**Background**

Packing lines end with people stacking boxes on pallets by hand. Small plants want to hand over that work without fencing off the area. They need a six-axis collaborative robot arm that stands beside the pallet, carries the customer's gripper and works near people. An existing control box supplies it.

**Goals**

- Carry 16 kg, gripper included, with its centre up to 100 mm beyond the tool face, and hold it in any pose.
- Reach 1034 mm, measured in the arm's plane from the shoulder axis to the tool axis.
- Turn at least ±140° at every axis, at 100°/s or more in the three main axes and 150°/s in the wrist.
- Return to a taught point within ±0.05 mm.
- Stop on contact with a person. Hold its pose when power fails, keep the gripper powered through a stop, and let a trapped person be freed without drive power.
- Offer hand teaching at the tool and a status light visible from all sides.
- Let a technician replace a failed joint drive on site with hand tools.

**Constraints**

- Volume: 500 a year. Build cost: under 9,000 dollars, without the control box.
- Mass: 45 kg at most, so that two people can mount it.
- Environment: indoor warehouse, 5 to 40 °C, two shifts, IP54. No cable may run outside the arm.
- Supply: the control box's three separately switched 48 V DC outputs, of 30, 2 and 2 A lasting, and a CAN bus, through one detachable lead at the base.
- Stand: four M8 threads on a 170 mm circle, and two 8 mm pins on the same circle, midway between bolts.
- Tool face: ISO 9409-1-50-4-M6. Beside it, an eight-pole M12 connector gives the gripper 24 V, 1 A, two inputs and two outputs.

The designer's answer:

**What 16 kg does to each axis**

The worst pose is the arm level and the wrist turned until the load is farthest out. The load's centre can stand √(114² + 206²) = 235 mm from J4's axis, so it is then 520 + 400 + 235 = 1155 mm from the shoulder axis, J2. The load alone gives 16 × 9.81 × 1.155 = 181 Nm. I estimate another 108 Nm from the arm's own weight, so J2 must hold about 289 Nm.

The elbow, J3, sees 16 × 9.81 × 0.635 = 100 Nm from the load and about 132 Nm in all. At J4 the 235 mm give 37 Nm, or about 39 Nm with the wrist's weight. J5 carries about 33 Nm. J1 and J6 lift nothing while the load is centred, but must accelerate it.

**Three parallel axes and an offset wrist**

J2, J3 and J4 are parallel, so the arm folds in one plane while J1 swings it to the pallet. The forearm runs beside the upper arm, with 142 − 57.5 − 42 = 42.5 mm between the tubes. In line, the two would collide before ±140°. The offset lets the elbow turn ±160°; the other axes turn ±175°.

**A gear without backlash**

A planetary gearbox with 3 arcminutes of backlash would let the tool move 0.9 mm at full reach, against a target of ±0.05 mm. Direct drive has no backlash, but J2's Ø104 motor gives 4 Nm and the joint needs 289. I choose hat-type strain wave units. They have almost no backlash, a crossed roller bearing that carries the next link, and a hollow centre for the cables.

One joint size throughout would simplify stock. But a shoulder-size gear, motor and brake weigh 5.8 kg against the elbow size's 2.3 kg. At the elbow the extra 3.5 kg would add 18 Nm to J2, which has little to spare. So there are three sizes: Ø148 for J1 and J2, Ø116 for J3, Ø88 for J4 to J6.

**Torque and speed in hand**

With 70% efficiency in the gear, the shoulder motor holds 4 × 120 × 0.7 = 336 Nm, the elbow's 160 Nm and the wrist's 42 Nm. All three exceed their loads, the wrist by only 3 Nm.

The shoulder reducer's limit for the mean torque of a cycle is 281 Nm. That mean is weighted by speed, so standing still adds nothing to it. Swinging out at full stretch with 16 kg and back with a 4 kg gripper gives ∛((289³ + 153³) / 2) = 240 Nm; acceleration adds to that, so the controller must limit it. Peaks are 459, 217 and 70 Nm, and the held 289 Nm is well under the first.

At 2500 rpm the main axes can turn at 125°/s and are set to 120. At 3100 rpm and 100:1 the wrist can do 186 and is set to 180. Without counting gear friction, the spring-applied brakes hold 4.5 × 120 = 540 Nm, 264 Nm and 70 Nm.

J1's bearing takes at least the same 289 Nm as tilting, a couple of about 2.5 kN across its 116 mm race. Its supplier must confirm that rating.

**A drive that comes out closed**

If the housing centred motor and gear, every repair would mean setting up the gear again. Instead, reducer, motor, brake and encoders form a closed module, run in and calibrated on the bench. A plate piloted on the fixed spline carries the front motor bearing.

Twelve link screws hold the module's output to the neighbouring link. The housing then slides over, hides them, and is screwed on from under its cap. At the shoulder, 24 M4 screws at about 3.5 kN each grip 24 × 3.5 × 0.15 × 58 mm = 730 Nm, above the 459 Nm peak.

The shoulder's output flanges are steel. From the elbow outward they are aluminium, because J2 lifts them.

**Housings that only a core can hollow**

Each housing is a tee of two cylinders. Milled from solid, J1's would start as an 11.6 kg block. Die casting would need a costly tool for 500 a year, and its steel core could not leave: the room is 138 mm wide behind a 128 mm mouth. Sand casting in A356 does it with one core held at three openings.

Base, housings and forearm bend are all cast this way, with most walls 4.5 to 6 mm thick, and machined only at seats, bores and threads. The housings' cap rims are 9.5 to 12.5 mm thick as cast, on walls of 4.5 or 5 mm, and would shrink porous where the caps seal. So each rim gets its own riser and chill. The shoulder's bulkheads, the face under the root flange and the driven faces as far as the elbow's, 17 mm and more as cast, must be fed or chilled too. The walls bear under 20 MPa, against a yield of about 80, so I use the metal as cast. Its threads are soft, so the shoulder's M5 link screws engage 13 mm.

**Tubes for the long links**

The upper arm is a 6061 tube, Ø115 with a 5 mm wall. Stiffness sets it: the payload, hung at 1034 mm reach, bends it enough to lower the tool 0.18 mm, while the 459 Nm peak causes only about 11 MPa at the bored ends, or 33 beside the pin's hole, where 6061-T6 endures about 95. It weighs 1.6 kg. Carbon fibre would save about 0.7 kg, which the cost aim doesn't justify.

The forearm tube is Ø84 with a 3.5 mm wall. Both are sawn from extrusion and bonded over 35 mm spigots. At 459 Nm the upper bond sees about 1.5 MPa. One pin in a slot clocks each joint while the glue is wet.

A turned root flange ties the upper tube to J2's housing with twelve M6 screws. A soft moulded collar covers their heads.

**Wires that twist**

A slip ring would allow endless turning, which nobody asked for, and would add wear and cost. I run two power wires and a five-core bus lead, all loose, through a tube in each hollow shaft, where they twist along its length. J6 passes only the bus lead. The bores are 25, 17 and 12 mm, and each plug passes its bore, so each length is threaded with its plugs already on.

The control box's three 48 V outputs answer the stop requirements, as three rails:

- The drive rail feeds only the motors' half bridges. It uses 2.5 mm² wire as far as J3, then 1 mm² behind a 15 A fuse.
- The safety rail feeds brakes and gate drivers.
- The control rail stays on, so the gripper keeps its load.

To free someone, the safety and control rails alone lift one brake.

**The tool end**

An adapter bolts to J6, and a flange with the ISO face bolts to the adapter. Between them a ring of opal silicone is both status light and seal. The teach button and M12 connector sit in the flange's 10 mm wall. So does a dowel, pressed into the adapter and sliding in the flange, with 2.5 mm of metal between its hole and the bore. That is enough, because the dowel only locates: eight M3 screws at about 2 kN each grip 8 × 2 × 0.15 × 33 mm = 79 Nm, above J6's 70 Nm peak.

**Bought parts and seals**

Reducers, frameless motors, brakes, inductive encoders, bearings and connectors are bought. X-rings close the running seams, and O-rings close the caps and base.

**Assembly and service**

J1's module goes on the base, its housing slides over, then come module screws and drive board. The upper arm and forearm are bonded in fixtures that hold their joint axes parallel. The upper arm goes on in the same way, over J2's module. From J3 on, each module is first screwed to the outer link and slides with it into the housing. The harness is threaded as each module goes in. The caps and the base cover close last. To replace a drive, the technician opens the cap, removes the board and module screws, slides housing and module apart and undoes the link screws.

**Check against the brief**

- 16 kg held anywhere: J4's motor, with only 3 Nm to spare, is to be tested, and needs a longer stack if it falls short; the rest is met by calculation. The other motors and all brakes hold it, and 289 Nm at full stretch is under the 459 Nm peak of J2's reducer. In movement the controller must keep that reducer's cycle mean under 281 Nm.
- Reach: met, 520 + 400 + 114 = 1034 mm.
- Range and speed: met, ±160° at the elbow and ±175° elsewhere; 120 and 180°/s.
- Repeatability: to be tested. One step of the 20-bit output encoder is 6 µm at full reach.
- Contact stop: to be tested. It relies on motor current and two encoders per joint; torque sensors would cost more.
- Power failure: met by the brakes, with 540, 264 and 70 Nm against 289, 132 and 39. Gripper supply through a stop: met. Freeing a person: to be tested.
- Hand teaching: to be tested. The button is there, but the arm must sense the hand by motor current. All-round light: the ring runs right round, but the LEDs behind it aren't in the model yet and must be added to the tool board.
- Drive replacement: met by layout, with hex keys, a small spanner and a flat screwdriver to pry off the cap. The brake leaves with the drive, so the arm must be propped first.
- Mass: met, 40 kg of 45.
- Cost: not costed. The parts list must be priced against the 9,000 dollars before release. Sand castings, aluminium tubes and sensorless contact detection serve it.
- IP54, and heat and life over two shifts at 40 °C: to be tested, as is starting with stiff grease at 5 °C. The reducers' life must first be worked out from their supplier's ratings.
- Supply: to be tested. Lifting on J2 and J3 at full speed takes an estimated 27 A of 30. J4 can add 39 × 3.14 / (0.7 × 48) = 3.6 A, so the controller must cap the sum. The other two rails take 1.2 A of 2 each. One socket at the base carries all three and the CAN bus.
- No outside cables, stand, tool face and connector: met. The base's four bolt holes and two pin holes lie on 170 mm. The tool rail gives 1.5 A: 1 A for the gripper, the rest for the lights.

Some weak spots remain. Bonded arms are replaced whole. There are no hard stops, and a joint freed by hand could overtwist its wires. That stays open: the joints need stops, or the controller needs safety-rated limits that close the brake. Still to be checked is the 0.04 mm fit at the wave generators' flats.

design.py (build123d, millimetres) builds the pieces and their assembly, and ends with product, the parts list, where each made piece names the folder of its shop programs. Part 1 of 3:

FILE: design.py
"""Six-axis collaborative arm, 16 kg payload, 1034 mm reach."""
import math
from dataclasses import dataclass
from functools import cache

from build123d import *

# ---------------------------------------------------------------- axes and pose
SHOULDER_HEIGHT, UPPER_ARM, FOREARM, WRIST_OFFSET, TOOL_OFFSET = 180, 520, 400, 159, 106
UPPER_ARM_ANGLE, FOREARM_ANGLE, WRIST_ANGLE = 36.2, 151.5, 130  # from +x toward +z
TURN, ELBOW_TURN = 175, 160  # each way from the middle of a range
PAYLOAD = 16


class Size:
    """One column of the table of joint sizes."""

    def __init__(self, column, table):
        vars(self).update({name: row[column] for name, row in table.items()})


@dataclass(frozen=True)
class Plug:
    """A board socket with its keyed plug in it. The wires leave its mouth, the origin, along +x."""
    piece: str
    name: str
    size: tuple  # mated length, width, height
    back: float  # from the mouth to the row of pins
    poles: int
    pitch: float
    grams: float
    drill: float = 0  # of pins that pass through the board
    finish: str = "white plastic"

    def pins(self):
        return [(-self.back, (k - (self.poles - 1) / 2) * self.pitch) for k in range(self.poles)]


# ---------------------------------------------------------------- connectors, at their makers' sizes
XT60 = Plug("Main power plug", "XT60PW connector, 2 poles, 30 A, 60 A peak", (30.5, 15.6, 8.4), 28.5, 2, 7.2, 7, 2.7, "yellow plastic")
XT30 = Plug("Power plug", "XT30PW connector, 2 poles, 15 A, 30 A peak", (23, 10.2, 5.2), 21, 2, 5, 2, 1.9, "yellow plastic")
MR60 = Plug("Shoulder motor plug", "MR60PW connector, 3 poles, 30 A, 60 A peak", (30, 20, 8.4), 27, 3, 6, 9, 2.8, "yellow plastic")
MOTOR_PLUG = Plug("Motor plug", "Pico-Lock 2.0 connector, 6 poles of 5.5 A, two a phase, latching", (8.6, 16, 2), 8.4, 6, 2, 0.6)
BUS_PLUG = Plug("Bus plug", "Pico-Lock 1.5 connector, 5 poles, 3 A, latching", (7, 11.3, 2), 7, 5, 1.5, 0.3)
BRAKE_PLUG = Plug("Brake plug", "Pico-Lock 1.5 connector, 2 poles, 3 A, latching", (7, 6.8, 2), 7, 2, 1.5, 0.2)
ENCODER_PLUG = Plug("Encoder plug", "SH connector, 7 poles, 1 A, side entry", (6.3, 9, 3), 6.3, 7, 1, 0.3)
SIGNAL_PLUG = Plug("Signal plug", "SH connector, 8 poles, 1 A, top entry", (3, 10, 6.3), 0, 8, 1, 0.3)
HEAVY_D, LIGHT_D, BUS_D, THIN_D, TOOL_LEAD_D, BEND = 3.2, 2.2, 3, 1.2, 2, 3.1  # wires of 2.5 and 1 mm2, the bus's five cores, flat leads, tool leads; bend radius over diameter

# ---------------------------------------------------------------- the three joint sizes: J1 and J2, J3, J4 to J6
# A joint's z runs from its running seam to its cap; its branch points along +x.
# Reducer, motor, brake and encoder make a closed module, which is run in and calibrated on the bench. The link screws hold its output ring to the
# driven link; the housing slides over it, hides them, and is screwed to it from under the cap. So a module is changed without being opened.
TABLE = dict(
    name=("Shoulder", "Elbow", "Wrist"),
    d=(148, 116, 88),  # housing
    out=(99, 78, 60),  # seam to the branch's axis
    end=(177, 140, 109),  # seam to the cap's seat
    branch=(88, 66, 54),  # axis to the branch's face
    flank=(32, 25, 19),  # the blend's width on the flanks
    ring_bore=(128, 94, 71), ring_h=(5, 4.5, 4), ring_edge=(2, 2, 2),
    cap_circle=(138, 105, 80), cap_screw=(3, 3, 2.5),
    wall=(5, 4.5, 4.5), stock=(2.5, 2, 2), mouth=(128, 96, 73), rim=(11, 11, 9), bulkhead=(12, 9, 6.5),  # casting
    gear=(32, 25, 17), ratio=(120, 120, 100),  # hat-type strain wave unit
    gear_d=(142, 110, 80), gear_l=(44, 35, 26.5), gear_circle=(132, 102, 74), gear_grip=(31, 24, 20), race_d=(116, 90, 63),  # its outer ring is the output
    gear_screw=(5, 4, 3), link_screw_l=(50, 40, 30), link_wall=(17, 14, 9), dowel=(5, 4, 3),  # the face that it drives
    spline_d=(110, 85, 60), spline_circle=(100, 77, 54), spline_screw_l=(16, 12, 12), spline_ring=(86, 66, 46),  # its fixed circular spline
    flex_bore=(80, 61, 42), cam_l=(18, 13, 9), cam_fit=(0.04, 0.035, 0.025),  # its flexspline and wave generator
    neck_d=(140, 108, 79), flange_t=(6, 5, 4),  # output flange
    tube_d=(30, 20, 14), tube_stock=(32, 22, 16), tube_bore=(25, 17, 12), tube_fit=(0.05, 0.05, 0.04),  # cable tube
    plate_d=(123, 94, 68), plate_t=(12, 10, 9), frame_d=(108, 81, 56), frame_fit=(0.06, 0.04, 0.04),  # bearing plate and motor frame
    module_circle=(116, 88, 62), module_screw=(4, 3, 3), module_screw_l=(25, 20, 16),
    module_spread=((-4.5, 4.5), (-4.5, 4.5), (0,)),  # degrees from the middle of a gap between the spline's screws; their clamp carries the joint's torque
    stator_d=(104, 76, 52), stator_bore=(66, 50, 35), stack=(42, 25, 17), coil=(7, 5, 3.5),  # frameless motor
    shaft_d=(45, 35, 25), shaft_bore=(35, 25, 18), step=(3, 2.5, 2),
    nose_seal=((38, 48), (28, 35), (20, 26)), shaft_seal=((45, 55), (35, 45), (25, 35)),  # lip seals before and behind the wave generator: bore, outside
    front=((6809, 58, 7), (6807, 47, 7), (6805, 37, 7)),  # sealed ball bearings: number, outside, width
    rear=((6809, 58, 7), (6807, 47, 7), (6705, 32, 4)), lip=((52, 51), (41, 40), (31, 28)),  # bores of their shoulders
    snap=((43.8, 2.3, 1.5), (33.8, 2.3, 1.5), (24.2, 1.9, 0.5)),  # snap ring without lugs before the front bearing: groove, width, thickness
    brake_d=(100, 74, 54), brake_l=(18, 14, 11), disc_d=(76, 54, 38),  # spring-applied brake
    brake_circle=(90, 65, 46), brake_screw=(4, 3, 3), brake_screw_l=(30, 25, 22), brake_dowel=((3, 28), (3, 24), (2.5, 20)),
    ring_d=(66, 52, 38), shim_d=(42, 28, 20),  # encoder
    board_d=(120, 90, 68), board_bore=(26, 22, 18), post_circle=(96, 70, 47), post_l=(16, 14, 12),  # drive board
    block=((42, 12, 29.5), (30, 10, 24), (22, 8, 16)),  # heat block over the bridges: length, width, y
    lead_r=(45, 33.5, 22.5), lead_way=(11, 11, 9), plug_way=((22, 10), (17, 4), (17, 4)),  # the motor lead's way, and its plug's
    # Each socket: connector, wire, and where the wire turns down (radius, angle), with its heading as it leaves the plug
    tube_power=((XT60, HEAVY_D, 4.5, 210, 30), (XT30, LIGHT_D, 5, 180, 0), (XT30, LIGHT_D, 2.7, 180, 0)),
    tube_bus=((BUS_PLUG, BUS_D, 6, 300, 120), (BUS_PLUG, BUS_D, 4.5, 255, 70), (BUS_PLUG, BUS_D, 2.6, 340, 90)),
    branch_power=((XT60, HEAVY_D, 58.5, 348, 35), (XT60, HEAVY_D, 43.8, 350, 27), (XT30, LIGHT_D, 31.6, 345, 38)),
    branch_bus=((BUS_PLUG, BUS_D, 59, 5, 5), (BUS_PLUG, BUS_D, 44.5, 9, 9), (BUS_PLUG, BUS_D, 33, 4, 2)),
    motor_lead=((MR60, 3, 53.4, 63, 0), (MOTOR_PLUG, 1.5, 45, 90, 90), (MOTOR_PLUG, THIN_D, 34.4, 90, 90)),
    brake_lead=((BRAKE_PLUG, THIN_D, 60, 135, 135), (BRAKE_PLUG, THIN_D, 45, 210, 210), (BRAKE_PLUG, THIN_D, 34.4, 210, 210)),
    encoder_lead=((ENCODER_PLUG, THIN_D, 60, 240, 240), (ENCODER_PLUG, THIN_D, 45, 240, 240), (ENCODER_PLUG, THIN_D, 34.4, 240, 240)),
    motor_nm=(4, 1.9, 0.6), motor_rpm=(2500, 2500, 3100), motor_amps=(20, 9.5, 4), peak_amps=(28, 14, 7), brake_nm=(4.5, 2.2, 0.7), brake_watts=(12, 9, 6),
    rated=(281, 140, 42), peak=(459, 217, 70), speed=(120, 120, 180),
    gear_grams=((1050, 1550, 380), (480, 680, 170), (230, 290, 60)),  # flexspline, circular spline, wave generator
    motor_grams=((1540, 455), (510, 148), (165, 46)), brake_grams=((720, 90), (290, 40), (115, 16)),
)
SIZES = LARGE, MEDIUM, SMALL = [Size(column, TABLE) for column in range(3)]

SEAM = 0.5  # the running gap between two links
PRINT = 28  # how far a sand core reaches out of its casting
CROTCH = 2  # the blend's radius between barrel and branch
NOTCH_D, NOTCH_L = 2.5, 3.5  # zero marks; the two at a seam meet in the middle of the joint's range
EDGE, LEAD = 0.3, 0.5  # broken edge, lead-in
PLAY, SLIP, BOND, PRESS = 0.04, 0.15, 0.1, 0.02  # on the diameter: pilot in a turned bore, in a milled one, bonded seat, press fit
SNUG, TRUE = 0.01, 0.02  # on the diameter: a ground journal in its bearing; the gauged pilots that keep the wave generator within 0.03 of the gear's axis
LINK_SCREWS, SPLINE_SCREWS, BRAKE_SCREWS, POSTS = 12, 16, 3, 3
RISE, PILOT_L, HAT_PILOT, FRAME_T = 2, 3, 2, 3.5  # a driven face stands into the skirt; pilots; the motor frame's flange
BENCH_SCREW, BENCH_SCREW_L, BENCH_SUNK, MODULE_DOWEL = 2.5, 8, 1.6, (3, 12)  # they keep a module shut until it is fitted
CAP_SCREWS, CAP_SCREW_L = 4, 8
CAP_T, CAP_LIP, CAP_SPIGOT, CORD, PRY = 2, 2, 4.5, 1.5, 0.8  # cap, its O-ring, and the pry slots under its lip
GROOVE, FINE_CORD, FINE_GROOVE = (2, 1.2), 1, (1.4, 0.8)  # a face groove squeezes its cord by a fifth: wide, deep; the reducer's own are finer
X_RING, X_GROOVE, SEAL_W = 1.78, (2.2, 1.55), 4  # the seam's seal and its groove; lip seals
TRACK_HRC, TRACK_DEPTH, TRACK_W = 55, 0.5, 4  # the motor shaft's hard skin under the lip seals; the width of a lip's track
REAR_LIP, WASHER_T = 1, 1  # behind the rear bearing
SNAP_PLAY = 0.05  # each side of the snap ring in its groove
SHEET, POST_D, SPACER_L, GUARD_T = 3, 4.2, 6, 1  # encoder plate, posts, cable plate
HEAD_T, RING_T, READ_GAP, SHIM_T, KEY_W, KEY_L = 2, 1.8, 0.7, 0.3, 3, 2.5  # encoder: a ring each side of the head; the output ring's shim and key
HEAD_FLOAT = 0.3  # each way along the slot for the head's second dowel
BOARD_T, HEADROOM, BLOCK_H, PAD_T = 1.6, 10, 8, 1.2  # the room between board and cap; each heat pad is squeezed to 1
SOCKETS = ("tube_power", "branch_power", "tube_bus", "branch_bus", "motor_lead", "brake_lead", "encoder_lead")

for s in SIZES:  # stations along the axis, and the sizes that follow from others
    s.flange_top = RISE + s.flange_t
    s.ring_end, s.gear_end = s.flange_top + s.gear_grip, s.flange_top + s.gear_l
    s.cam_end = s.gear_end - 1
    s.cam_start = s.cam_end - s.cam_l
    s.hub_end = s.cam_start - 1.5
    s.frame_start = s.gear_end + s.plate_t
    s.plate_end, s.seat = s.frame_start + PILOT_L, s.frame_start + FRAME_T
    s.deck, s.front_z = s.seat + s.bulkhead, s.plate_end - s.front[2]
    s.stack_start = s.plate_end + 1 + s.coil
    s.stack_end = s.stack_start + s.stack
    s.board_top = s.end + s.ring_h - CAP_T - HEADROOM
    s.board_z = s.board_top - BOARD_T
    s.brake_end = s.board_z - s.post_l
    s.frame_end = s.brake_end - s.brake_l
    s.back_wall = s.frame_end - s.rear[2] - WASHER_T - REAR_LIP
    s.head_z = s.brake_end + SHEET
    s.shaft_start, s.shaft_end, s.tail = s.hub_end - SEAL_W, s.head_z - READ_GAP, s.brake_end - 1.5
    s.tube_start, s.tube_end = RISE + 1, s.head_z + HEAD_T + READ_GAP + RING_T
    s.nose_d, s.rotor_bore, s.tube_seat = s.shaft_d - s.step, s.shaft_d + 3, s.tube_stock - 1
    s.nose_flats, s.brake_flats = s.nose_d - s.step, s.nose_d + 0.2
    s.journal_d, s.head_d = s.shaft_d + SNUG, s.ring_d + 2
    s.boss_d, s.skirt = s.neck_d + 2, s.neck_d + 2 * X_GROOVE[1]
    s.face_ring, s.link_bore, s.hat_ring = s.gear_circle - 13, s.gear_circle - 20, s.race_d + 2
    s.drop_x = s.frame_d / 2 + 2.5  # where the harness passes the motor

# ---------------------------------------------------------------- base
FOOT_D, FOOT_H, NECK_Z, BASE_H = 190, 14, 73, SHOULDER_HEIGHT - LARGE.out
BOLT_CIRCLE, BOLT, POCKET_Z, POCKET_R, POCKET_FLARE, SPOT_D = 170, 8, 19, 9, 53, 17  # the spot faces take ISO 7089 washers
DRAFT = 1.5
BASE_WALL, FOOT_T, HATCH_D, LOCATOR = 6, 12, 130, 8
COVER_D, COVER_T, COVER_SUNK, COVER_CIRCLE, COVER_SCREWS, COVER_SCREW_L, COVER_RING = 157, 2, 4, 148, 8, 6, 135
INLET_Z, INLET_Y, INLET_PAD, INLET_SPOT, INLET_THREAD = 40, 89, 38, (32, 2), (20, 1.5)  # the supply socket, on the far side

# ---------------------------------------------------------------- upper arm, along z from the shoulder's branch
ARM_D, ARM_L = 115, UPPER_ARM - LARGE.branch - MEDIUM.branch
COLLAR_BAND, COLLAR_L, COLLAR_NOSE = 17, 32, 129
COLLAR_T, BEAD, COLLAR_GRIP = 2.4, 2, 2  # the collar catches behind the root flange, and its lip is stretched onto the tube
ARM_WALL, ARM_SEAT, ARM_BORE, LAP = 5, 106, 96, 35  # tube and its bonded spigots
ROOT_D, ROOT_T, ROOT_CIRCLE, ROOT_SCREWS, ROOT_SCREW_L, ROOT_PILOT, ARM_DOWEL = 143, 10, 128, 12, 22, 112, 5
# One pin on the far side of each bonded joint is pressed through the tube into a blind slot: it clocks the wet joint, and is free along the axis
PIN, PIN_L, PIN_SLOT, PIN_DEPTH = 5, 6, (7, 5.06), 3.2

# ---------------------------------------------------------------- forearm
FORE_D, BEND_L, BEND_WAIST = 84, 80, 104
FORE_L = FOREARM - BEND_L - SMALL.branch
ARM_Y, FORE_Y = -(LARGE.branch + LARGE.out), -(WRIST_OFFSET - SMALL.out - SMALL.branch)
BEND_DROP = FORE_Y - ARM_Y - MEDIUM.out
FORE_WALL, FORE_SEAT, FORE_BORE, BEND_WALL = 3.5, 78, 68, 5

# ---------------------------------------------------------------- tool end, along -z from the J6 seam; the button faces +x
STEP_L, LIGHT_L, TOOL_D, TOOL_SHOULDER, TOOL_L = 7.5, 4.5, 78, 39.5, TOOL_OFFSET - SMALL.out
ISO_RIM, ISO_CIRCLE, ISO_RECESS, ISO_DEPTH = 63, 50, 31.5, 6  # ISO 9409-1-50-4-M6
BUTTON_Z, BUTTON_D, BUTTON_SUNK, BUTTON_THREAD, BUTTON_L = 26, 14, 2, (12, 0.75), 16
SOCKET_Z, SOCKET_SPOT, SOCKET_THREAD, SOCKET_L, COUPLING = 25, (21, 1.7), (16, 1.5), 8, (12, 1, 10)  # IEC 61076-2-101 plug: M12 x 1, 10 long
LIGHT_BORE, TOOL_BORE, TOOL_FLOOR, TOOL_CIRCLE, TOOL_SCREW, TOOL_SCREW_L, SCREW_WAY = 74, 58, 33.5, 70, 3, 35, 4
ADAPTER_L, ADAPTER_BORE, LIGHTS, LIGHT_R, LIGHT_W, LIGHT_SQUEEZE = 14.5, 34, 8, 26, 6, 0.9  # the light ring is the tool end's seal too
IO_D, IO_CIRCLE, IO_SPACER, IO_PLUG_X = 56, 44, 1, 13  # tool board

# ---------------------------------------------------------------- screws: pitch, clearance hole, head, counterbore
METRIC = {2.5: (0.45, 2.9, 4.5, 5), 3: (0.5, 3.4, 5.5, 6), 4: (0.7, 4.5, 7, 8), 5: (0.8, 5.5, 8.5, 10), 6: (1, 6.6, 10, 11), 8: (1.25, 9, 13, 14)}
KEY = {2.5: 2, 3: 2.5, 4: 3, 5: 4, 6: 5}
BUTTON_HEAD = {2.5: (4.7, 1.4, 1.5), 3: (5.7, 1.65, 2)}
POINT = 0.3  # height of a drill's point over its diameter
UP = (Align.CENTER, Align.CENTER, Align.MIN)
FLIP = Rot(180, 0, 0)
QUARTER, ARC = ((1, 0), (1, 1), (0, 1)), (1, math.sqrt(0.5), 1)  # a quarter circle's poles and weights


# ================================================================ sketches and features that many pieces share
def corners(profile):
    """(diameter, z), (diameter, z, chamfer) or (diameter, z, "R", radius) round a section, as (radius, z, radius of the arc that ends there)."""
    points, cut = [Vector(p[0] / 2, p[1]) for p in profile], []
    for k, (p, given) in enumerate(zip(points, profile)):
        back, on = [(q - p).normalized() for q in (points[k - 1], points[(k + 1) % len(points)])]
        arc = math.copysign(given[-1], on.cross(back).Z) if len(given) == 4 else 0
        cut += [(p + back * given[-1], 0), (p + on * given[-1], arc)] if len(given) > 2 else [(p, 0)]
    return [(p.X, p.Y, arc) for p, arc in cut]


def outline(points, plane):
    """A closed sketch through points; a third value is the radius of the arc that ends there, positive if it turns left."""
    with BuildSketch(plane) as sketch:
        with BuildLine():
            for a, b in zip([points[-1], *points], points):
                if any(b[2:]):
                    RadiusArc(a[:2], b[:2], -b[2])
                elif math.dist(a[:2], b[:2]) > 1e-6:
                    Line(a[:2], b[:2])
        make_face()
    return sketch.sketch


def section(profile, place=Location()):
    """The half section of a round piece, to be revolved about the z of that place."""
    return outline(corners(profile), Plane(place * Plane.XZ.location))


def axis_of(place):
    return Axis(place.position, Plane(place).z_dir)


def sleeve(bore, d, start, end, edge=None):
    """The section of a plain ring."""
    more = (edge,) if edge else ()
    return [(bore, start, *more), (d, start, *more), (d, end, *more), (bore, end, *more)]


def face_groove(bore, z, cord=CORD, groove=GROOVE):
    """The section of the groove for an O-ring of that bore, in a face that looks down."""
    return sleeve(bore + cord - groove[0], bore + cord + groove[0], z, z + groove[1])


def around(circle, count, z, start=0.0, turn=Location()):
    """Places on a bolt circle."""
    return [Rot(0, 0, start + k * 360 / count) * Pos(circle / 2, 0, z) * turn for k in range(count)]


def polar(radius, angle, z=0):
    return Rot(0, 0, angle) * Pos(radius, 0, z)


def radial(d, z, angles):
    """Places on a round face, with z pointing outward."""
    return [Rot(0, 0, angle) * Pos(d / 2, 0, z) * Rot(0, 90, 0) for angle in angles]


@dataclass
class Holes:
    """Like holes, each drilled along the -z of its place."""
    name: str
    places: list
    d: float
    depth: float  # at full diameter
    thread: float = 0  # tapped size
    pitch: float = 0
    thread_depth: float = 0
    head: tuple = ()  # counterbore: diameter, depth
    reamed: bool = False
    through: bool = False

    @property
    def drilled(self):
        """The drill's diameter and its depth at full diameter."""
        return (round(self.d - 0.2, 1), self.depth + 0.6) if self.reamed else (self.d, self.depth)

    def profile(self):
        steps = [self.head] if self.head else []
        steps += [(self.thread, self.thread_depth)] if self.thread else [(self.d, self.depth)]
        steps += [self.drilled] if (self.thread or self.reamed) and not self.through else []
        tops = [0] + [depth for _, depth in steps]
        walls = [point for (d, depth), top in zip(steps, tops) for point in ((d, -top), (d, -depth))]
        return [(0, 0), *walls, (0, -steps[-1][1] - POINT * steps[-1][0] * (not self.through))]


def tapped(name, places, size, grip, through=False, pitch=0, head=()):
    """Threads for screws that go in by grip, or through a wall of that thickness."""
    pitch = pitch or METRIC[size][0]
    thread_depth = grip + pitch * (0 if through else 2)
    return Holes(name, places, round(size - pitch + 0.01, 1), thread_depth + pitch * (0 if through else 1.6), size, pitch, thread_depth, head, through=through)


def cleared(name, places, size, depth, sunk=0):
    return Holes(name, places, METRIC[size][1], depth, head=(METRIC[size][3], sunk) if sunk else (), through=True)


def reamed(name, places, d, depth, through=False):
    return Holes(name, places, d, depth, reamed=True, through=through)


def drill(*patterns):
    """Cuts the holes into the piece that is being built."""
    for holes in patterns:
        tool = Solid.revolve(section(holes.profile()).face(), 360, Axis.Z)
        add([place * tool for place in holes.places], mode=Mode.SUBTRACT)


def flatted(d, flats):
    """A round with two flats."""
    with BuildSketch() as sketch:
        Circle(d / 2)
        Rectangle(d + 2, flats, mode=Mode.INTERSECT)
    return sketch.sketch


def turned(profile, *holes):
    """A revolved piece with its holes."""
    with BuildPart() as piece:
        revolve(section(profile))
        drill(*holes)
    return piece.part


# ================================================================ the face that a joint drives: boss, pilot, threads, dowel, zero mark
def link_screws(s, z, turn=Location()):
    return around(s.gear_circle, LINK_SCREWS, z, 180 / LINK_SCREWS, turn)


def link_dowel(s, z, turn=Location()):
    return [Pos(-s.gear_circle / 2, 0, z) * turn]


def pilot_bore(bore, z):
    return [(0, z), (bore + 2 * LEAD, z), (bore, z - LEAD), (bore, z - PILOT_L - 1), (0, z - PILOT_L - 1)]


def zero_mark(s, face):
    """Where the driven link's notch begins."""
    return face * Pos(s.d / 2, 0, 0)


def notch(place):
    return place * Solid.make_cylinder(NOTCH_D / 2, NOTCH_L, Plane.XY.offset(-NOTCH_L))


def link_boss(s, face):
    return Solid.revolve(section(sleeve(0, s.boss_d, 0, RISE), face).face(), 360, axis_of(face))


def link_holes(s, face):
    """The holes of a driven face that lies at that place."""
    return [tapped("link screws", [face * p for p in link_screws(s, RISE)], s.gear_screw, s.link_screw_l - s.gear_grip - s.flange_t),
            reamed("link dowel", [face * p for p in link_dowel(s, RISE)], s.dowel - PRESS, s.dowel + 1.5)]


def link_back(s, room_d):
    """The cast room behind a driven face, from the core's print to the wall."""
    print_d = s.link_bore - 2 * s.stock
    return [(0, RISE + PRINT), (print_d, RISE + PRINT), (print_d, 4 - s.link_wall), (print_d + 8, -s.link_wall), (room_d, -s.link_wall, 3)]


# ================================================================ a casting's bonded end, from the tube's seam; its pin lies toward +x
def spigot(seat):
    return [(0, 0), (seat - BOND, 0), (seat - BOND, LAP, 1), (0, LAP)]


def pin_seat(seat, z=LAP / 2):
    """The middle of the slot's floor, with z pointing outward."""
    return radial(seat - 2 * PIN_DEPTH, z, [0])[0]


def pin_slot(place):
    with BuildSketch(Plane(place)) as slot:
        SlotOverall(*PIN_SLOT)
    return slot.sketch


# ================================================================ housings
@dataclass(eq=False)
class Housing:
    size: Size
    branch_d: float
    kind: str  # what its branch carries: "joint", "flange" or "spigot"
    bore: float
    seat: float = 0  # of the tube on a spigot
    far: float = 0  # the far side, in degrees round the branch

    @property
    def face(self):
        """The middle of the branch's face: z outward, x toward the running seam."""
        return Pos(self.size.branch, 0, self.size.out) * Rot(0, 90, 0)

    @property
    def pin(self):
        return self.face * Rot(0, 0, self.far) * pin_seat(self.seat)


J1_HOUSING, J2_HOUSING = Housing(LARGE, LARGE.d, "joint", LARGE.link_bore), Housing(LARGE, LARGE.d, "flange", ROOT_PILOT)
J3_HOUSING, J4_HOUSING = Housing(MEDIUM, ARM_D, "spigot", ARM_BORE, ARM_SEAT), Housing(SMALL, FORE_D, "spigot", FORE_BORE, FORE_SEAT, 180)
WRIST_HOUSING = Housing(SMALL, SMALL.d, "joint", SMALL.link_bore)


def tee(h, more=0, further=0):
    """Barrel and branch, with a blend that is nearly sharp in the crotch and widens toward the flanks. more, further: a longer barrel, a longer branch."""
    s, big, small = h.size, h.size.d / 2, h.branch_d / 2
    rise, run = small + CROTCH - s.flank, big + CROTCH - s.flank
    with BuildPart() as barrel:
        with Locations((0, 0, SEAM - more)):
            Cylinder(big, s.end - SEAM + 2 * more, rotation=(0, 0, 180), align=UP)
        reach = s.flank + rise * (big + 1) / big
        extrude(outline([(0, s.out - s.flank), (big + 1, s.out - reach), (big + 1, s.out + reach), (0, s.out + s.flank)], Plane.XZ), amount=s.d, both=True, mode=Mode.SUBTRACT)
    with BuildPart() as branch:
        with Locations(Pos(0, 0, s.out) * Rot(0, 90, 0)):
            Cylinder(small, s.branch + further, align=UP)
        reach = s.flank + run * (small + 1) / small
        extrude(outline([(s.flank, s.out), (reach, s.out + small + 1), (-1, s.out + small + 1), (-1, s.out - small - 1), (reach, s.out - small - 1)], Plane.XZ), amount=s.d, both=True, mode=Mode.SUBTRACT)
    faces = [*barrel.faces().filter_by(GeomType.CYLINDER), *barrel.faces().filter_by(Plane.XY), *branch.faces().filter_by(GeomType.CYLINDER), branch.faces().sort_by(Axis.X)[-1]]
    for side in (1, -1):
        rims = []
        for way in (1, -1):
            net = [[(big * c, side * big * n, s.out + way * (s.flank + rise * c)), (big * c, side * big * n, s.out + way * small * c),
                    (s.flank + run * c, side * small * n, s.out + way * small * c)] for c, n in QUARTER]
            faces.append(Face.make_bezier_surface(net, [[u * v for v in ARC] for u in ARC]))
            rims.append(Edge.make_bezier(*net[-1], weights=list(ARC)))
        faces.append(Face(Wire([*rims, Edge.make_line(rims[0] @ 0, rims[1] @ 0)])))
    return Solid(Shell(faces))


def housing_room(h):
    """The cored room, with the core's three prints."""
    s = h.size
    skirt, neck, room, mouth = s.skirt - 2 * s.stock, s.frame_d - 2 * s.stock, s.d - 2 * s.wall, s.mouth - 2 * s.stock
    floor, room_d = s.deck + s.stock, h.branch_d - 2 * s.wall - 1
    open_d = h.bore - 2 * s.stock * (h.kind != "spigot")
    side = {"joint": link_back(s, room_d) + [(room_d, -s.branch)],
            "flange": [(0, PRINT), (open_d, PRINT), (open_d, -s.rim - 5), (room_d, -s.rim - 5 - (room_d - open_d) / 4), (room_d, -s.branch)],
            "spigot": [(0, LAP + PRINT), (open_d, LAP + PRINT), (open_d, -s.branch)]}[h.kind]
    with BuildPart() as core:
        revolve(section(side + [(0, -s.branch)], h.face), axis_of(h.face))
        Box(max(s.d + 4, 2 * (s.branch - s.link_wall + 4.5)), 2 * s.d, floor + 1, align=UP, mode=Mode.SUBTRACT)
        revolve(section([(0, -PRINT), (skirt, -PRINT), (skirt, s.seat - s.stock, 3), (neck, s.seat - s.stock, 1), (neck, floor, 1), (room, floor, 2),
                         (room, s.end - s.rim - (room - mouth) / 2), (mouth, s.end - s.rim), (mouth, s.end + PRINT), (0, s.end + PRINT)]))
    return core.part


def running_bores(s):
    """The skirt round the output ring and its screws, and the module's seat and pilot."""
    heads, recess = s.ring_end + s.gear_screw + 1, s.plate_d + 1
    return [(s.skirt + 2 * LEAD, SEAM), (s.skirt, SEAM + LEAD), (s.skirt, heads), (recess, heads), (recess, s.seat), (s.frame_d + 2 * LEAD, s.seat),
            (s.frame_d, s.seat + LEAD), (s.frame_d, s.deck)]


def cap_bores(s):
    return [(s.mouth, s.deck), (s.mouth, s.end - LEAD), (s.mouth + 2 * LEAD, s.end)]


def module_places(s, z, turn=Location()):
    """The gaps between the spline's screws: twelve for the module screws, single or in pairs, one for the dowel, three for the bench screws."""
    ring, wider = [around(s.module_circle + more, SPLINE_SCREWS, z, 180 / SPLINE_SCREWS, turn) for more in (0, 1)]
    return [Rot(0, 0, aside) * p for k, p in enumerate(ring) if k % 4 != 1 for aside in s.module_spread], ring[1:2], wider[5::4]


def cap_screws(s, z):
    return around(s.cap_circle, CAP_SCREWS, z, 45)


def root_screws(z):
    return around(ROOT_CIRCLE, ROOT_SCREWS, z, 180 / ROOT_SCREWS)


def bulkhead_holes(s):
    screws, dowel, heads = module_places(s, s.seat, FLIP)
    return [cleared("module screws", screws, s.module_screw, s.bulkhead), reamed("module dowel", dowel, MODULE_DOWEL[0], s.bulkhead, True),
            Holes("bench screws' heads", heads, METRIC[BENCH_SCREW][3] + 0.2, s.bulkhead, through=True)]


def cap_threads(s):
    return tapped("cap screws", cap_screws(s, s.end), s.cap_screw, CAP_SCREW_L - cap_seat(s) + s.end)


def branch_holes(h):
    if h.kind == "flange":
        return [tapped("root screws", [h.face * p for p in root_screws(0)], 6, ROOT_SCREW_L - ROOT_T),
                reamed("tube dowel", [h.face * Pos(-ROOT_CIRCLE / 2, 0, 0)], ARM_DOWEL - PRESS, ARM_DOWEL + 1.5)]
    return link_holes(h.size, h.face) if h.kind == "joint" else []


def housing_mark(s):
    return Pos(-s.d / 2, 0, SEAM) * FLIP


@cache
def make_housing(h):
    s = h.size
    with BuildPart() as housing:
        add(tee(h))
        if h.kind == "spigot":
            revolve(section(spigot(h.seat), h.face), axis_of(h.face))
            extrude(pin_slot(h.pin), amount=PIN_DEPTH, mode=Mode.SUBTRACT)
        elif h.kind == "joint":
            add(link_boss(s, h.face))
            revolve(section(pilot_bore(h.bore, RISE), h.face), axis_of(h.face), mode=Mode.SUBTRACT)
            add(notch(zero_mark(s, h.face)), mode=Mode.SUBTRACT)
        else:
            revolve(section(pilot_bore(h.bore, 0), h.face), axis_of(h.face), mode=Mode.SUBTRACT)
        add(housing_room(h), mode=Mode.SUBTRACT)
        revolve(section([(0, SEAM), *running_bores(s), *cap_bores(s), (0, s.end)]), mode=Mode.SUBTRACT)
        add(notch(housing_mark(s)), mode=Mode.SUBTRACT)
        drill(*bulkhead_holes(s), cap_threads(s), *branch_holes(h))
    return housing.part


# ================================================================ base
BASE_FACE = Pos(0, 0, BASE_H) * Rot(0, 0, 90)
INLET = Pos(0, INLET_Y, INLET_Z) * Rot(-90, 0, 0)


def lean(height):
    return height * math.tan(math.radians(DRAFT))


def pocket(radius, z):
    """A bolt pocket in plan: a vee with a round root."""
    flare = math.radians(POCKET_FLARE)
    tip, deep = BOLT_CIRCLE / 2 - radius / math.sin(flare), 40
    with BuildSketch(Plane.XY.offset(z)) as vee:
        Polygon((tip, 0), (tip + deep, -deep * math.tan(flare)), (tip + deep, deep * math.tan(flare)), align=None)
        fillet(vee.vertices().sort_by(Axis.X)[0], radius)
    return vee.sketch


def pockets(grow, z):
    one = Solid.make_loft([pocket(POCKET_R + grow, z).wire(), pocket(POCKET_R + grow + lean(NECK_Z - z), NECK_Z).wire()], ruled=True)
    return [Rot(0, 0, 45 + 90 * k) * one for k in range(4)]


def base_outside(more=0):
    """more: stock on the foot, and over the boss at the top."""
    top = more + RISE * bool(more)
    with BuildPart() as base:
        revolve(section([(0, -more), (FOOT_D + 2 * lean(more), -more), (FOOT_D - 2 * lean(FOOT_H), FOOT_H), (LARGE.d + 2 * lean(BASE_H - NECK_Z), NECK_Z),
                         (LARGE.d - 2 * lean(top), BASE_H + top), (0, BASE_H + top)]))
        with BuildSketch(Plane(Pos(0, INLET_Y + INLET_SPOT[1], INLET_Z) * Rot(90 + DRAFT, 0, 0))):  # socket pad
            with BuildLine():
                half, down = INLET_PAD / 2, INLET_Z - FOOT_H / 2
                Polyline((-half, 0), (-half - lean(down), -down), (half + lean(down), -down), (half, 0))
                ThreePointArc((half, 0), (0, half), (-half, 0))
            make_face()
        extrude(amount=INLET_Y - LARGE.d / 2 + 6)
        add(pockets(0, POCKET_Z), mode=Mode.SUBTRACT)
    return base.part


def base_room():
    top = [(d, z + BASE_H, *edge) for d, z, *edge in link_back(LARGE, LARGE.d - 2 * BASE_WALL + 6)]
    with BuildPart() as core:
        revolve(section(top + [(FOOT_D - 2 * BASE_WALL, FOOT_T, 3), (HATCH_D, FOOT_T, 1), (HATCH_D, -30), (0, -30)]))
        add(pockets(BASE_WALL, FOOT_T - 2), mode=Mode.SUBTRACT)
    return core.part


def cover_screws(z):
    return around(COVER_CIRCLE, COVER_SCREWS, z, 180 / COVER_SCREWS, FLIP)


def base_holes():
    return link_holes(LARGE, BASE_FACE) + [
        Holes("mounting bolts", around(BOLT_CIRCLE, 4, POCKET_Z, 45), METRIC[BOLT][1], POCKET_Z, head=(SPOT_D, 1.5), through=True),
        reamed("locating holes", around(BOLT_CIRCLE, 2, 0, 0, FLIP), LOCATOR, 8),
        tapped("cover screws", cover_screws(COVER_SUNK), 3, COVER_SCREW_L - COVER_T),
        tapped("supply socket", [INLET], INLET_THREAD[0], 18, True, INLET_THREAD[1])]


def make_base():
    with BuildPart() as base:
        add(base_outside())
        add(link_boss(LARGE, BASE_FACE))
        add(base_room(), mode=Mode.SUBTRACT)
        revolve(section(pilot_bore(LARGE.link_bore, RISE), BASE_FACE), mode=Mode.SUBTRACT)
        add(notch(zero_mark(LARGE, BASE_FACE)), mode=Mode.SUBTRACT)
        Cylinder(COVER_D / 2 + 0.5, COVER_SUNK, align=UP, mode=Mode.SUBTRACT)
        revolve(section(face_groove(COVER_RING, COVER_SUNK)), mode=Mode.SUBTRACT)
        with Locations(INLET):  # spot face
            Cylinder(INLET_SPOT[0] / 2, 2 * INLET_SPOT[1], align=UP, mode=Mode.SUBTRACT)
        drill(*base_holes())
    return base.part


def make_base_cover():
    return turned(sleeve(0, COVER_D, 0, COVER_T), cleared("screws", cover_screws(0), 3, COVER_T))


def make_supply_socket():
    with BuildPart() as socket:
        revolve(section([(0, -14), (INLET_THREAD[0], -14, 1), (INLET_THREAD[0], 0), (23, 0), (23, 20, 1), (19, 20), (19, 9), (0, 9)]))
        with BuildSketch():
            RegularPolygon(13, 6, major_radius=False)
        extrude(amount=5)
        with Locations(around(11, 3, 9)):  # drive rail, its return, earth
            Cylinder(1, 8, align=UP)
        with Locations(around(13, 3, 9, 60) + around(4, 2, 9, 90)):  # the bus's five cores
            Cylinder(0.5, 8, align=UP)
    return socket.part


# ================================================================ upper arm
ARM_PINS, FORE_PINS = (ROOT_T + LAP / 2, ARM_L - LAP / 2), (LAP / 2, FORE_L - LAP / 2)


def tube_profile(d, wall, seat, start, end, edge=LEAD):
    """A tube that is bored at each end for a spigot."""
    bore = d - 2 * wall
    return [(seat, start, LEAD), (d, start, edge), (d, end, LEAD), (seat, end, LEAD), (seat, end - LAP - 1), (bore, end - LAP - 1), (bore, start + LAP + 1), (seat, start + LAP + 1)]


def pin_holes(d, seat, stations):
    return reamed("cross pins", [p for z in stations for p in radial(d, z, [0])], PIN - PRESS, (d - seat) / 2 + 0.5, True)


UPPER_TUBE = tube_profile(ARM_D, ARM_WALL, ARM_SEAT, ROOT_T, ARM_L, EDGE), pin_holes(ARM_D, ARM_SEAT, ARM_PINS)


def make_upper_tube():
    return turned(*UPPER_TUBE)


def root_flange_profile():
    return [(ARM_BORE, -PILOT_L, LEAD), (ROOT_PILOT - SLIP, -PILOT_L, LEAD), (ROOT_PILOT - SLIP, 0), (ROOT_D - 2, 0, EDGE), (ROOT_D - 2, BEAD), (ROOT_D, BEAD), (ROOT_D, ROOT_T, 1),
            (ARM_SEAT - BOND, ROOT_T), (ARM_SEAT - BOND, ROOT_T + LAP, 1), (ARM_BORE, ROOT_T + LAP, LEAD)]


def root_flange_holes():
    return [cleared("screws", root_screws(ROOT_T), 6, ROOT_T), reamed("dowel", [Pos(-ROOT_CIRCLE / 2, 0, ROOT_T)], ARM_DOWEL, ROOT_T, True)]


def make_root_flange():
    with BuildPart() as flange:
        revolve(section(root_flange_profile()))
        extrude(pin_slot(pin_seat(ARM_SEAT, ARM_PINS[0])), amount=PIN_DEPTH, mode=Mode.SUBTRACT)
        drill(*root_flange_holes())
    return flange.part


def collar_profile():
    lip, under = ARM_D - COLLAR_GRIP, COLLAR_L - COLLAR_T
    return [(ROOT_D - 1.4, 0, LEAD), (LARGE.d, 0, LEAD), (LARGE.d - LEAD, COLLAR_BAND), (COLLAR_NOSE, COLLAR_L, 1), (lip, COLLAR_L, EDGE), (lip, under),
            (COLLAR_NOSE - COLLAR_T, under), (ROOT_D - 0.2, COLLAR_BAND - 1), (ROOT_D + 0.4, BEAD), (ROOT_D - 1.4, BEAD)]


def make_collar():
    return turned(collar_profile())


# ================================================================ forearm, in the elbow's output frame: x along the tube
BEND_END = Pos(BEND_L, 0, -BEND_DROP) * Rot(0, 90, 0)


def bend_body(wall=0):
    """The tapered bend from the elbow's seam to the tube: a blend from circle to circle, by way of a mitre."""
    big, waist, small = MEDIUM.d / 2 - wall, BEND_WAIST / 2 - wall, FORE_D / 2 - wall
    faces = [Face(Wire.make_circle(big)), Face(Wire.make_circle(small, Plane(BEND_END)))]
    for side in (1, -1):
        for way in (1, -1):
            net = [[(way * big * c, side * big * n, 0), (way * big * c, side * waist * n, way * small * c - BEND_DROP), (BEND_L, side * small * n, way * small * c - BEND_DROP)]
                   for c, n in QUARTER]
            faces.append(Face.make_bezier_surface(net, [[u * v for v in ARC] for u in ARC]))
    return Solid(Shell(faces))


def bend_room():
    """The cored room, with the core's two prints."""
    s = MEDIUM
    with BuildPart() as core:
        add(bend_body(BEND_WALL))
        revolve(section([(s.link_bore - 2 * s.stock, 1), *link_back(s, s.d)[2:-1], (s.d, -s.link_wall), (s.d, 1)]), mode=Mode.SUBTRACT)
        revolve(section([(FORE_BORE, 1), (FORE_BORE, -3), (FORE_D, -11), (FORE_D, 1)], BEND_END), axis_of(BEND_END), mode=Mode.SUBTRACT)
        revolve(section(sleeve(0, s.link_bore - 2 * s.stock, -1, RISE + PRINT)))
        revolve(section(sleeve(0, FORE_BORE, -1, LAP + PRINT), BEND_END), axis_of(BEND_END))
    return core.part


def make_forearm_bend():
    s, face = MEDIUM, Location()
    with BuildPart() as bend:
        add(bend_body())
        add(link_boss(s, face))
        revolve(section(spigot(FORE_SEAT), BEND_END), axis_of(BEND_END))
        extrude(pin_slot(BEND_END * pin_seat(FORE_SEAT)), amount=PIN_DEPTH, mode=Mode.SUBTRACT)
        add(bend_room(), mode=Mode.SUBTRACT)
        revolve(section(pilot_bore(s.link_bore, RISE)), mode=Mode.SUBTRACT)
        add(notch(zero_mark(s, face)), mode=Mode.SUBTRACT)
        drill(*link_holes(s, face))
    return bend.part


FORE_TUBE = tube_profile(FORE_D, FORE_WALL, FORE_SEAT, 0, FORE_L), pin_holes(FORE_D, FORE_SEAT, FORE_PINS)


def make_forearm_tube():
    return turned(*FORE_TUBE)


def flange_screws(s, z):
    return around(s.gear_circle - 2, 2, z, 90, FLIP)


def output_flange_profile(s):
    foot, step, hat, seal = RISE - PILOT_L, RISE + X_GROOVE[0], s.flange_top + HAT_PILOT, s.hub_end - SEAL_W
    seal_d, hub = s.nose_seal[1], s.nose_seal[1] + 6
    return [(s.tube_bore, foot, LEAD), (s.link_bore - SLIP, foot, LEAD), (s.link_bore - SLIP, RISE), (s.neck_d, RISE, EDGE), (s.neck_d, step), (s.boss_d, step),
            (s.boss_d, s.flange_top, EDGE), (s.race_d - PLAY, s.flange_top), (s.race_d - PLAY, hat, EDGE), (hub, hat), (hub, s.hub_end, LEAD), (seal_d, s.hub_end, LEAD),
            (seal_d, seal), (seal_d - 3, seal), (seal_d - 3, seal - 1), (s.tube_seat, seal - 1, LEAD), (s.tube_seat, s.tube_start), (s.tube_bore, s.tube_start)]


def output_flange_holes(s):
    return [Holes("link screws", link_screws(s, RISE, FLIP), s.gear_screw + 0.3, s.flange_t, through=True),
            cleared("bench screws", flange_screws(s, RISE), BENCH_SCREW, s.flange_t, BENCH_SUNK), reamed("link dowel", link_dowel(s, RISE, FLIP), s.dowel, s.flange_t, True)]


def make_output_flange(s):  # the reducer's lid; it lies between the output ring and the driven link
    with BuildPart() as flange:
        revolve(section(output_flange_profile(s)))
        revolve(section(face_groove(s.face_ring, RISE)), mode=Mode.SUBTRACT)
        drill(*output_flange_holes(s))
    return flange.part


def cable_tube_profile(s):
    seat, held = s.tube_seat + s.tube_fit, s.shaft_start
    return [(s.tube_bore, s.tube_start, EDGE), (seat, s.tube_start, LEAD), (seat, held), (s.tube_stock, held), (s.tube_stock, s.head_z),
            (s.tube_d - TRUE, s.head_z), (s.tube_d - TRUE, s.tube_end, EDGE), (s.tube_bore, s.tube_end, EDGE)]


def make_cable_tube(s):  # the output bearing alone locates it: it touches nothing of the motor's shaft
    with BuildPart() as tube:
        revolve(section(cable_tube_profile(s)))
        with Locations((s.tube_d / 2, 0, s.tube_end - KEY_L)):  # for the output ring's key
            Box(s.tube_d, KEY_W, KEY_L, align=UP, mode=Mode.SUBTRACT)
    return tube.part


def spline_screws(s, z):
    return around(s.spline_circle, SPLINE_SCREWS, z)


def spline_heads(s):
    return s.frame_start - s.gear_screw - 0.5


def bearing_plate_profile(s):
    rim, floor, seal, seal_d = s.gear_end - PILOT_L, s.front_z, s.gear_end + SEAL_W, s.shaft_seal[1]
    return [(s.spline_d + TRUE, rim, LEAD), (s.plate_d, rim, LEAD), (s.plate_d, s.frame_start, EDGE), (s.stator_d - s.frame_fit, s.frame_start), (s.stator_d - s.frame_fit, s.plate_end, EDGE),
            (s.front[1] + TRUE, s.plate_end, LEAD), (s.front[1] + TRUE, floor), (s.lip[0], floor), (s.lip[0], seal), (seal_d, seal), (seal_d, s.gear_end, LEAD), (s.spline_d + TRUE, s.gear_end)]


def bearing_plate_holes(s):
    screws, dowel, bench = module_places(s, s.frame_start)
    return [cleared("spline screws", spline_screws(s, s.plate_end), s.gear_screw, s.plate_end - s.gear_end, s.plate_end - spline_heads(s)),
            tapped("module screws", screws, s.module_screw, s.module_screw_l - s.bulkhead - FRAME_T),
            tapped("bench screws", bench, BENCH_SCREW, BENCH_SCREW_L - FRAME_T), reamed("module dowel", dowel, MODULE_DOWEL[0] - PRESS, MODULE_DOWEL[0] + 1.5)]


def make_bearing_plate(s):  # piloted on the circular spline itself, so the housing plays no part in centring the wave generator
    return turned(bearing_plate_profile(s), *bearing_plate_holes(s))


def brake_screws(s, z):
    return around(s.brake_circle, BRAKE_SCREWS, z)


def brake_dowels(s, z):
    return around(s.brake_circle, BRAKE_SCREWS, z, 60)[1:]


def brake_dowel_start(s):
    return s.head_z + HEAD_T - s.brake_dowel[1]


def lead_way(s, lead, wide):
    """A slot in from the rim, in which a lead lies while the housing slides over the module."""
    _, d, _, angle, _ = lead
    with BuildSketch() as slot:
        with Locations(polar(s.lead_r - d / 2 - 0.4, angle)):
            RectangleRounded(s.board_d / 2, wide, 1, align=(Align.MIN, Align.CENTER))
    return slot.sketch


def plug_way(s, z):
    """The middle of the slot that passes the motor's plug; x lies along it."""
    return polar(s.lead_r - 1, s.motor_lead[3], z) * Rot(0, 0, 90)

def motor_frame_profile(s):
    floor, ledge, pilot, free = s.frame_end - REAR_LIP, s.stator_d - 2, s.frame_d - BOND, s.frame_d - 0.6
    return [(s.stator_d, s.frame_start, LEAD), (s.plate_d, s.frame_start, EDGE), (s.plate_d, s.seat, EDGE), (pilot, s.seat), (pilot, s.deck), (free, s.deck + 1),
            (free, s.frame_end, LEAD), (s.lip[1], s.frame_end, EDGE), (s.lip[1], floor), (s.rear[1] + TRUE, floor), (s.rear[1] + TRUE, s.back_wall, LEAD),
            (ledge, s.back_wall), (ledge, s.stack_end), (s.stator_d, s.stack_end)]


def motor_frame_holes(s):
    screws, dowel, bench = module_places(s, s.frame_start, FLIP)
    return [cleared("module screws", screws, s.module_screw, FRAME_T), cleared("bench screws", bench, BENCH_SCREW, FRAME_T), reamed("module dowel", dowel, MODULE_DOWEL[0], FRAME_T, True),
            tapped("brake screws", brake_screws(s, s.frame_end), s.brake_screw, s.frame_end - s.back_wall, through=True),
            reamed("brake dowels", brake_dowels(s, s.frame_end), s.brake_dowel[0] - PRESS, s.frame_end - brake_dowel_start(s))]


def make_motor_frame(s):  # the rear bearing floats in it
    with BuildPart() as frame:
        revolve(section(motor_frame_profile(s)))
        with BuildSketch(Plane(plug_way(s, s.back_wall))):
            SlotOverall(*s.plug_way)
        extrude(amount=s.frame_end - s.back_wall, mode=Mode.SUBTRACT)
        drill(*motor_frame_holes(s))
    return frame.part


def snap_groove(s):
    """The snap ring's groove: root diameter, from, to."""
    root, _, thick = s.snap
    return root, s.front_z - thick - SNAP_PLAY, s.front_z + SNAP_PLAY


def motor_shaft_profile(s):
    root, start, end = snap_groove(s)
    rear, free, shoulder, collar, nose = s.back_wall + s.rear[2], s.shaft_d - 0.2, s.shaft_d + 2, s.rotor_bore + 3, s.nose_seal[0]
    return [(s.shaft_bore, s.shaft_start), (nose, s.shaft_start, LEAD), (nose, s.cam_start), (s.nose_d, s.cam_start, EDGE), (s.nose_d, s.cam_end), (s.journal_d, s.cam_end, EDGE),
            (s.journal_d, start), (root, start), (root, end), (s.journal_d, end),
            (s.journal_d, s.plate_end), (shoulder, s.plate_end), (shoulder, s.plate_end + 1), (collar, s.plate_end + 1, EDGE), (collar, s.stack_start), (s.rotor_bore - BOND, s.stack_start),
            (s.rotor_bore - BOND, s.stack_end + 1), (shoulder, s.stack_end + 2), (shoulder, s.back_wall), (s.journal_d, s.back_wall), (s.journal_d, rear), (free, rear + 1),
            (free, s.tail), (s.nose_d, s.tail), (s.nose_d, s.shaft_end, EDGE), (s.shaft_bore, s.shaft_end, EDGE)]


def shaft_flats(s):
    """Across, from, to: under the wave generator and under the brake's hub."""
    return [(s.nose_flats, s.cam_start, s.cam_end), (s.brake_flats, s.frame_end + 1, s.tail)]


def hard_nose(s):
    """From, to: induction hardened and then ground, for the lips each side of the wave generator. The snap ring's groove stays soft."""
    return s.shaft_start, s.cam_end + TRACK_W


def make_motor_shaft(s):
    with BuildPart() as shaft:
        revolve(section(motor_shaft_profile(s)))
        for across, start, end in shaft_flats(s):
            with Locations(*[(0, side * (across / 2 + 5), start) for side in (1, -1)]):
                Box(s.shaft_d, 10, end - start, align=UP, mode=Mode.SUBTRACT)
    return shaft.part


def posts(s, z):
    return around(s.post_circle, POSTS, z, 30)


def encoder_plate_outline(s):
    with BuildSketch() as plate:
        Circle(s.frame_d / 2 - 0.5)
        Circle(s.ring_d / 2 + 0.5, mode=Mode.SUBTRACT)
        with Locations(brake_screws(s, 0)):
            Circle(METRIC[s.brake_screw][1] / 2, mode=Mode.SUBTRACT)
        add([lead_way(s, s.motor_lead, s.lead_way), lead_way(s, s.brake_lead, 4)], mode=Mode.SUBTRACT)
    return plate.sketch


def encoder_plate_holes(s):
    return [Holes("clinched posts", posts(s, SHEET), POST_D, SHEET, through=True), Holes("brake dowels", brake_dowels(s, SHEET), s.brake_dowel[0] + 0.2, SHEET, through=True)]


def make_encoder_plate(s):
    with BuildPart() as plate:
        extrude(encoder_plate_outline(s), amount=SHEET)
        drill(*encoder_plate_holes(s))
    return plate.part


def socket_place(s, socket):
    """A socket's mouth, on the side of the drive board that faces the cap."""
    _, d, radius, angle, heading = socket
    return polar(radius, angle, s.board_top) * Rot(0, 0, heading - angle) * Pos(-BEND * d, 0, 0)


def board_place(s):
    """The drive board lies with its parts toward the motor."""
    return Pos(0, 0, s.board_top) * Rot(0, 180, 0)


def on_board(s, place):
    """That place of the joint, in the board's own frame."""
    return board_place(s).inverse() * place


def board_outline(s):
    with BuildSketch() as board:
        Circle(s.board_d / 2)
        Circle(s.board_bore / 2, mode=Mode.SUBTRACT)
        with Locations((-s.branch_bus[2] + 1.8 * BUS_D, 0)):  # a flat toward the branch
            Rectangle(s.board_d, s.board_d, align=(Align.MAX, Align.CENTER), mode=Mode.SUBTRACT)
        for socket in (s.branch_power, s.branch_bus, s.motor_lead, s.brake_lead, s.encoder_lead):  # notches for the wires
            plug, d = socket[:2]
            with Locations(on_board(s, socket_place(s, socket)) * Pos(0.8 * d, 0, 0) * FLIP):
                RectangleRounded(s.board_d, max(plug.pitch * (plug.poles - 1) + d + 2, 6), 1, align=(Align.MIN, Align.CENTER), mode=Mode.SUBTRACT)
    return board.sketch


def make_drive_board(s):
    under = lambda place: Pos(on_board(s, place).position)
    with BuildPart() as board:
        extrude(board_outline(s), amount=BOARD_T, dir=(0, 0, 1))
        drill(Holes("screws", [under(p) for p in posts(s, s.board_z)], 3.2, BOARD_T, through=True))
        for socket in (s.tube_power, s.branch_power, s.motor_lead):
            if socket[0].drill:
                drill(Holes("pins", [under(socket_place(s, socket) * Pos(*pin, -BOARD_T)) for pin in socket[0].pins()], socket[0].drill, BOARD_T, through=True))
    return board.part


def cable_plate_outline(s):
    with BuildSketch() as plate:
        Circle(s.board_bore / 2 + 1)
        with Locations(around(s.post_circle / 2, POSTS, 0, 30)[1:]):
            SlotCenterToCenter(s.post_circle / 2, 7)
        with Locations(posts(s, 0)[1:]):
            Circle(METRIC[3][1] / 2, mode=Mode.SUBTRACT)
        with Locations((0, s.board_bore / 4), (0, -s.board_bore / 4)):  # for the harness tie
            SlotOverall(4, 2, mode=Mode.SUBTRACT)
    return plate.sketch


def make_cable_plate(s):
    with BuildPart() as plate:
        extrude(cable_plate_outline(s), amount=GUARD_T)
    return plate.part


def make_heat_block(s):  # it leads the bridges' heat from the board to the cap
    with BuildPart() as block:
        Box(*s.block[:2], BLOCK_H)
    return block.part


def cap_groove(s):
    """The O-ring's groove: root diameter, from, to. It squeezes the cord by a fifth."""
    return s.mouth - 1.6 * CORD, s.end - 3.25, s.end - 1.1


def cap_profile(s):
    top, foot, face, lip, spigot_d = s.end + s.ring_h, s.end - CAP_SPIGOT, s.ring_bore - 0.2, s.mouth + 2.5, s.mouth - 0.15
    root, start, end = cap_groove(s)
    return [(0, top), (face, top, EDGE), (face, s.end + CAP_LIP), (lip, s.end + CAP_LIP), (lip, s.end), (spigot_d, s.end), (spigot_d, end), (root, end), (root, start),
            (spigot_d, start), (spigot_d, foot, LEAD), (s.mouth - 6.5, foot, EDGE), (s.mouth - 6.5, top - CAP_T), (0, top - CAP_T)]


def make_cap(s):
    with BuildPart() as cap:
        revolve(section(cap_profile(s)))
        with Locations(around(s.mouth, 2, s.end)):  # pry slots, hidden by the ring
            Box(5, s.mouth, PRY, align=(Align.MIN, Align.CENTER, Align.MIN), mode=Mode.SUBTRACT)
    return cap.part


def cap_seat(s):
    """Where the heads of the cap's screws bear."""
    return s.end + s.ring_h - BUTTON_HEAD[s.cap_screw][1] - 0.1


def cap_ring_profile(s):
    top, rebate = s.end + s.ring_h, s.mouth + 3
    return [(rebate, s.end), (s.d, s.end), (s.d, top, "R", s.ring_edge), (s.ring_bore, top, EDGE), (s.ring_bore, s.end + CAP_LIP), (rebate, s.end + CAP_LIP)]


def cap_ring_holes(s):
    top = s.end + s.ring_h
    return [Holes("cap screws", cap_screws(s, top), METRIC[s.cap_screw][1], s.ring_h, head=(METRIC[s.cap_screw][3], top - cap_seat(s)), through=True)]


def make_cap_ring(s):
    return turned(cap_ring_profile(s), *cap_ring_holes(s))


# ================================================================ a joint's bought pieces
def race(s, gap):
    """The crossed rollers' vee, from the output side to the motor's."""
    middle, vee = (s.flange_top + 4 + s.ring_end) / 2, s.gear_screw * 0.8
    return [(s.race_d + gap, middle - vee), (s.race_d + 2 * vee * 0.6 + gap, middle), (s.race_d + gap, middle + vee)]


def flange_threads(s):
    return tapped("bench screws", flange_screws(s, s.flange_top), BENCH_SCREW, BENCH_SCREW_L - s.flange_t + BENCH_SUNK)


def make_flexspline(s):  # with the outer ring of the crossed roller bearing
    start, end, bore, hat = s.flange_top, s.ring_end, s.race_d + 0.1, s.flange_top + HAT_PILOT + 0.5
    with BuildPart() as flexspline:
        revolve(section([(s.race_d, start, EDGE), (s.gear_d, start, LEAD), (s.gear_d, end, LEAD), (bore, end), *race(s, 0.1)[::-1], (bore, hat + 1), (s.flex_bore + 2, hat + 1),
                         (s.flex_bore + 2, s.cam_end), (s.flex_bore, s.cam_end), (s.flex_bore, hat, LEAD), (s.race_d, hat)]))
        revolve(section(face_groove(s.hat_ring, start, FINE_CORD, FINE_GROOVE)), mode=Mode.SUBTRACT)
        drill(cleared("link screws", link_screws(s, end), s.gear_screw, s.gear_grip), flange_threads(s))
    return flexspline.part


def spline_threads(s):
    return tapped("screws", spline_screws(s, s.gear_end), s.gear_screw, s.spline_screw_l - spline_heads(s) + s.gear_end)


def make_circular_spline(s):  # with the inner ring; teeth and the rollers' own oil seal left off
    start = s.flange_top + HAT_PILOT + 2.5
    with BuildPart() as spline:
        revolve(section([(s.flex_bore + 6, start), (s.race_d, start), *race(s, 0), (s.race_d, s.ring_end), (s.spline_d, s.ring_end), (s.spline_d, s.gear_end, LEAD),
                         (s.flex_bore + 2.2, s.gear_end), (s.flex_bore + 2.2, s.cam_start), (s.flex_bore + 6, s.cam_start)]))
        revolve(section(face_groove(s.spline_ring, s.gear_end - FINE_GROOVE[1], FINE_CORD, FINE_GROOVE)), mode=Mode.SUBTRACT)
        drill(spline_threads(s))
    return spline.part


def make_wave_generator(s):  # cam and thin bearing, drawn round
    d, cam, start, end = s.flex_bore - 0.1, s.flex_bore * 0.76, s.cam_start, s.cam_end
    with BuildPart() as generator:
        revolve(section([(0, start), (cam, start), (cam, start + 1), (d - 3, start + 1), (d - 3, start), (d, start, LEAD), (d, end, LEAD), (d - 3, end),
                         (d - 3, end - 1), (cam, end - 1), (cam, end), (0, end)]))
        extrude(Pos(0, 0, start) * flatted(s.nose_d - s.cam_fit, s.nose_flats + PLAY), amount=s.cam_l, mode=Mode.SUBTRACT)
    return generator.part


def make_stator(s):  # twelve teeth, each with its coil
    inner, outer = s.stator_bore / 2 + 1, s.stator_d / 2 - 1.5
    with BuildPart() as stator:
        revolve(section(sleeve(s.stator_bore, s.stator_d - BOND, s.stack_start, s.stack_end)))
        with BuildSketch(Plane.XY.offset(s.stack_start - s.coil)):
            Circle(outer)
            Circle(inner, mode=Mode.SUBTRACT)
            with PolarLocations((inner + outer) / 2, 12, 15):
                Rectangle(outer - inner + 2, 1.5, mode=Mode.SUBTRACT)
        extrude(amount=s.stack + 2 * s.coil)
    return stator.part


def make_rotor(s):  # ten magnets on a steel yoke
    d = s.stator_bore - 1.2
    with BuildPart() as rotor:
        revolve(section(sleeve(s.rotor_bore, d, s.stack_start, s.stack_end)))
        with Locations(around(d, 10, s.stack_start)):
            Box(3, 1.5, s.stack, align=UP, mode=Mode.SUBTRACT)
    return rotor.part


def make_bearing_ring(bore, bearing, outer):  # the balls go with the outer ring and run in the inner ring's groove
    _, d, width = bearing
    split = bore + (d - bore) * 0.32 + 0.1 * outer
    groove = [(split, width * 0.7), (split - 1, width / 2), (split, width * 0.3)]
    if outer:
        return turned([(split, 0), (d, 0, EDGE), (d, width, EDGE), (split, width), *groove])
    return turned([(bore, 0, EDGE), (split, 0), *groove[::-1], (split, width), (bore, width, EDGE)])


def make_snap_ring(s):  # the wave generator thrusts both ways: the shaft's shoulder takes one, this ring the other
    root, wide, thick = s.snap
    with BuildPart() as ring:
        revolve(section(sleeve(root, root + 2 * wide, s.front_z - thick, s.front_z)))
        with Locations((root / 2, 0, s.front_z - thick)):
            Box(3 * wide, wide, thick, align=UP, mode=Mode.SUBTRACT)
    return ring.part


def make_wave_washer(s):  # 2 high when free; drawn as the ring that it fills
    return turned(sleeve(s.lip[1], s.rear[1] - 0.4, 0, WASHER_T))
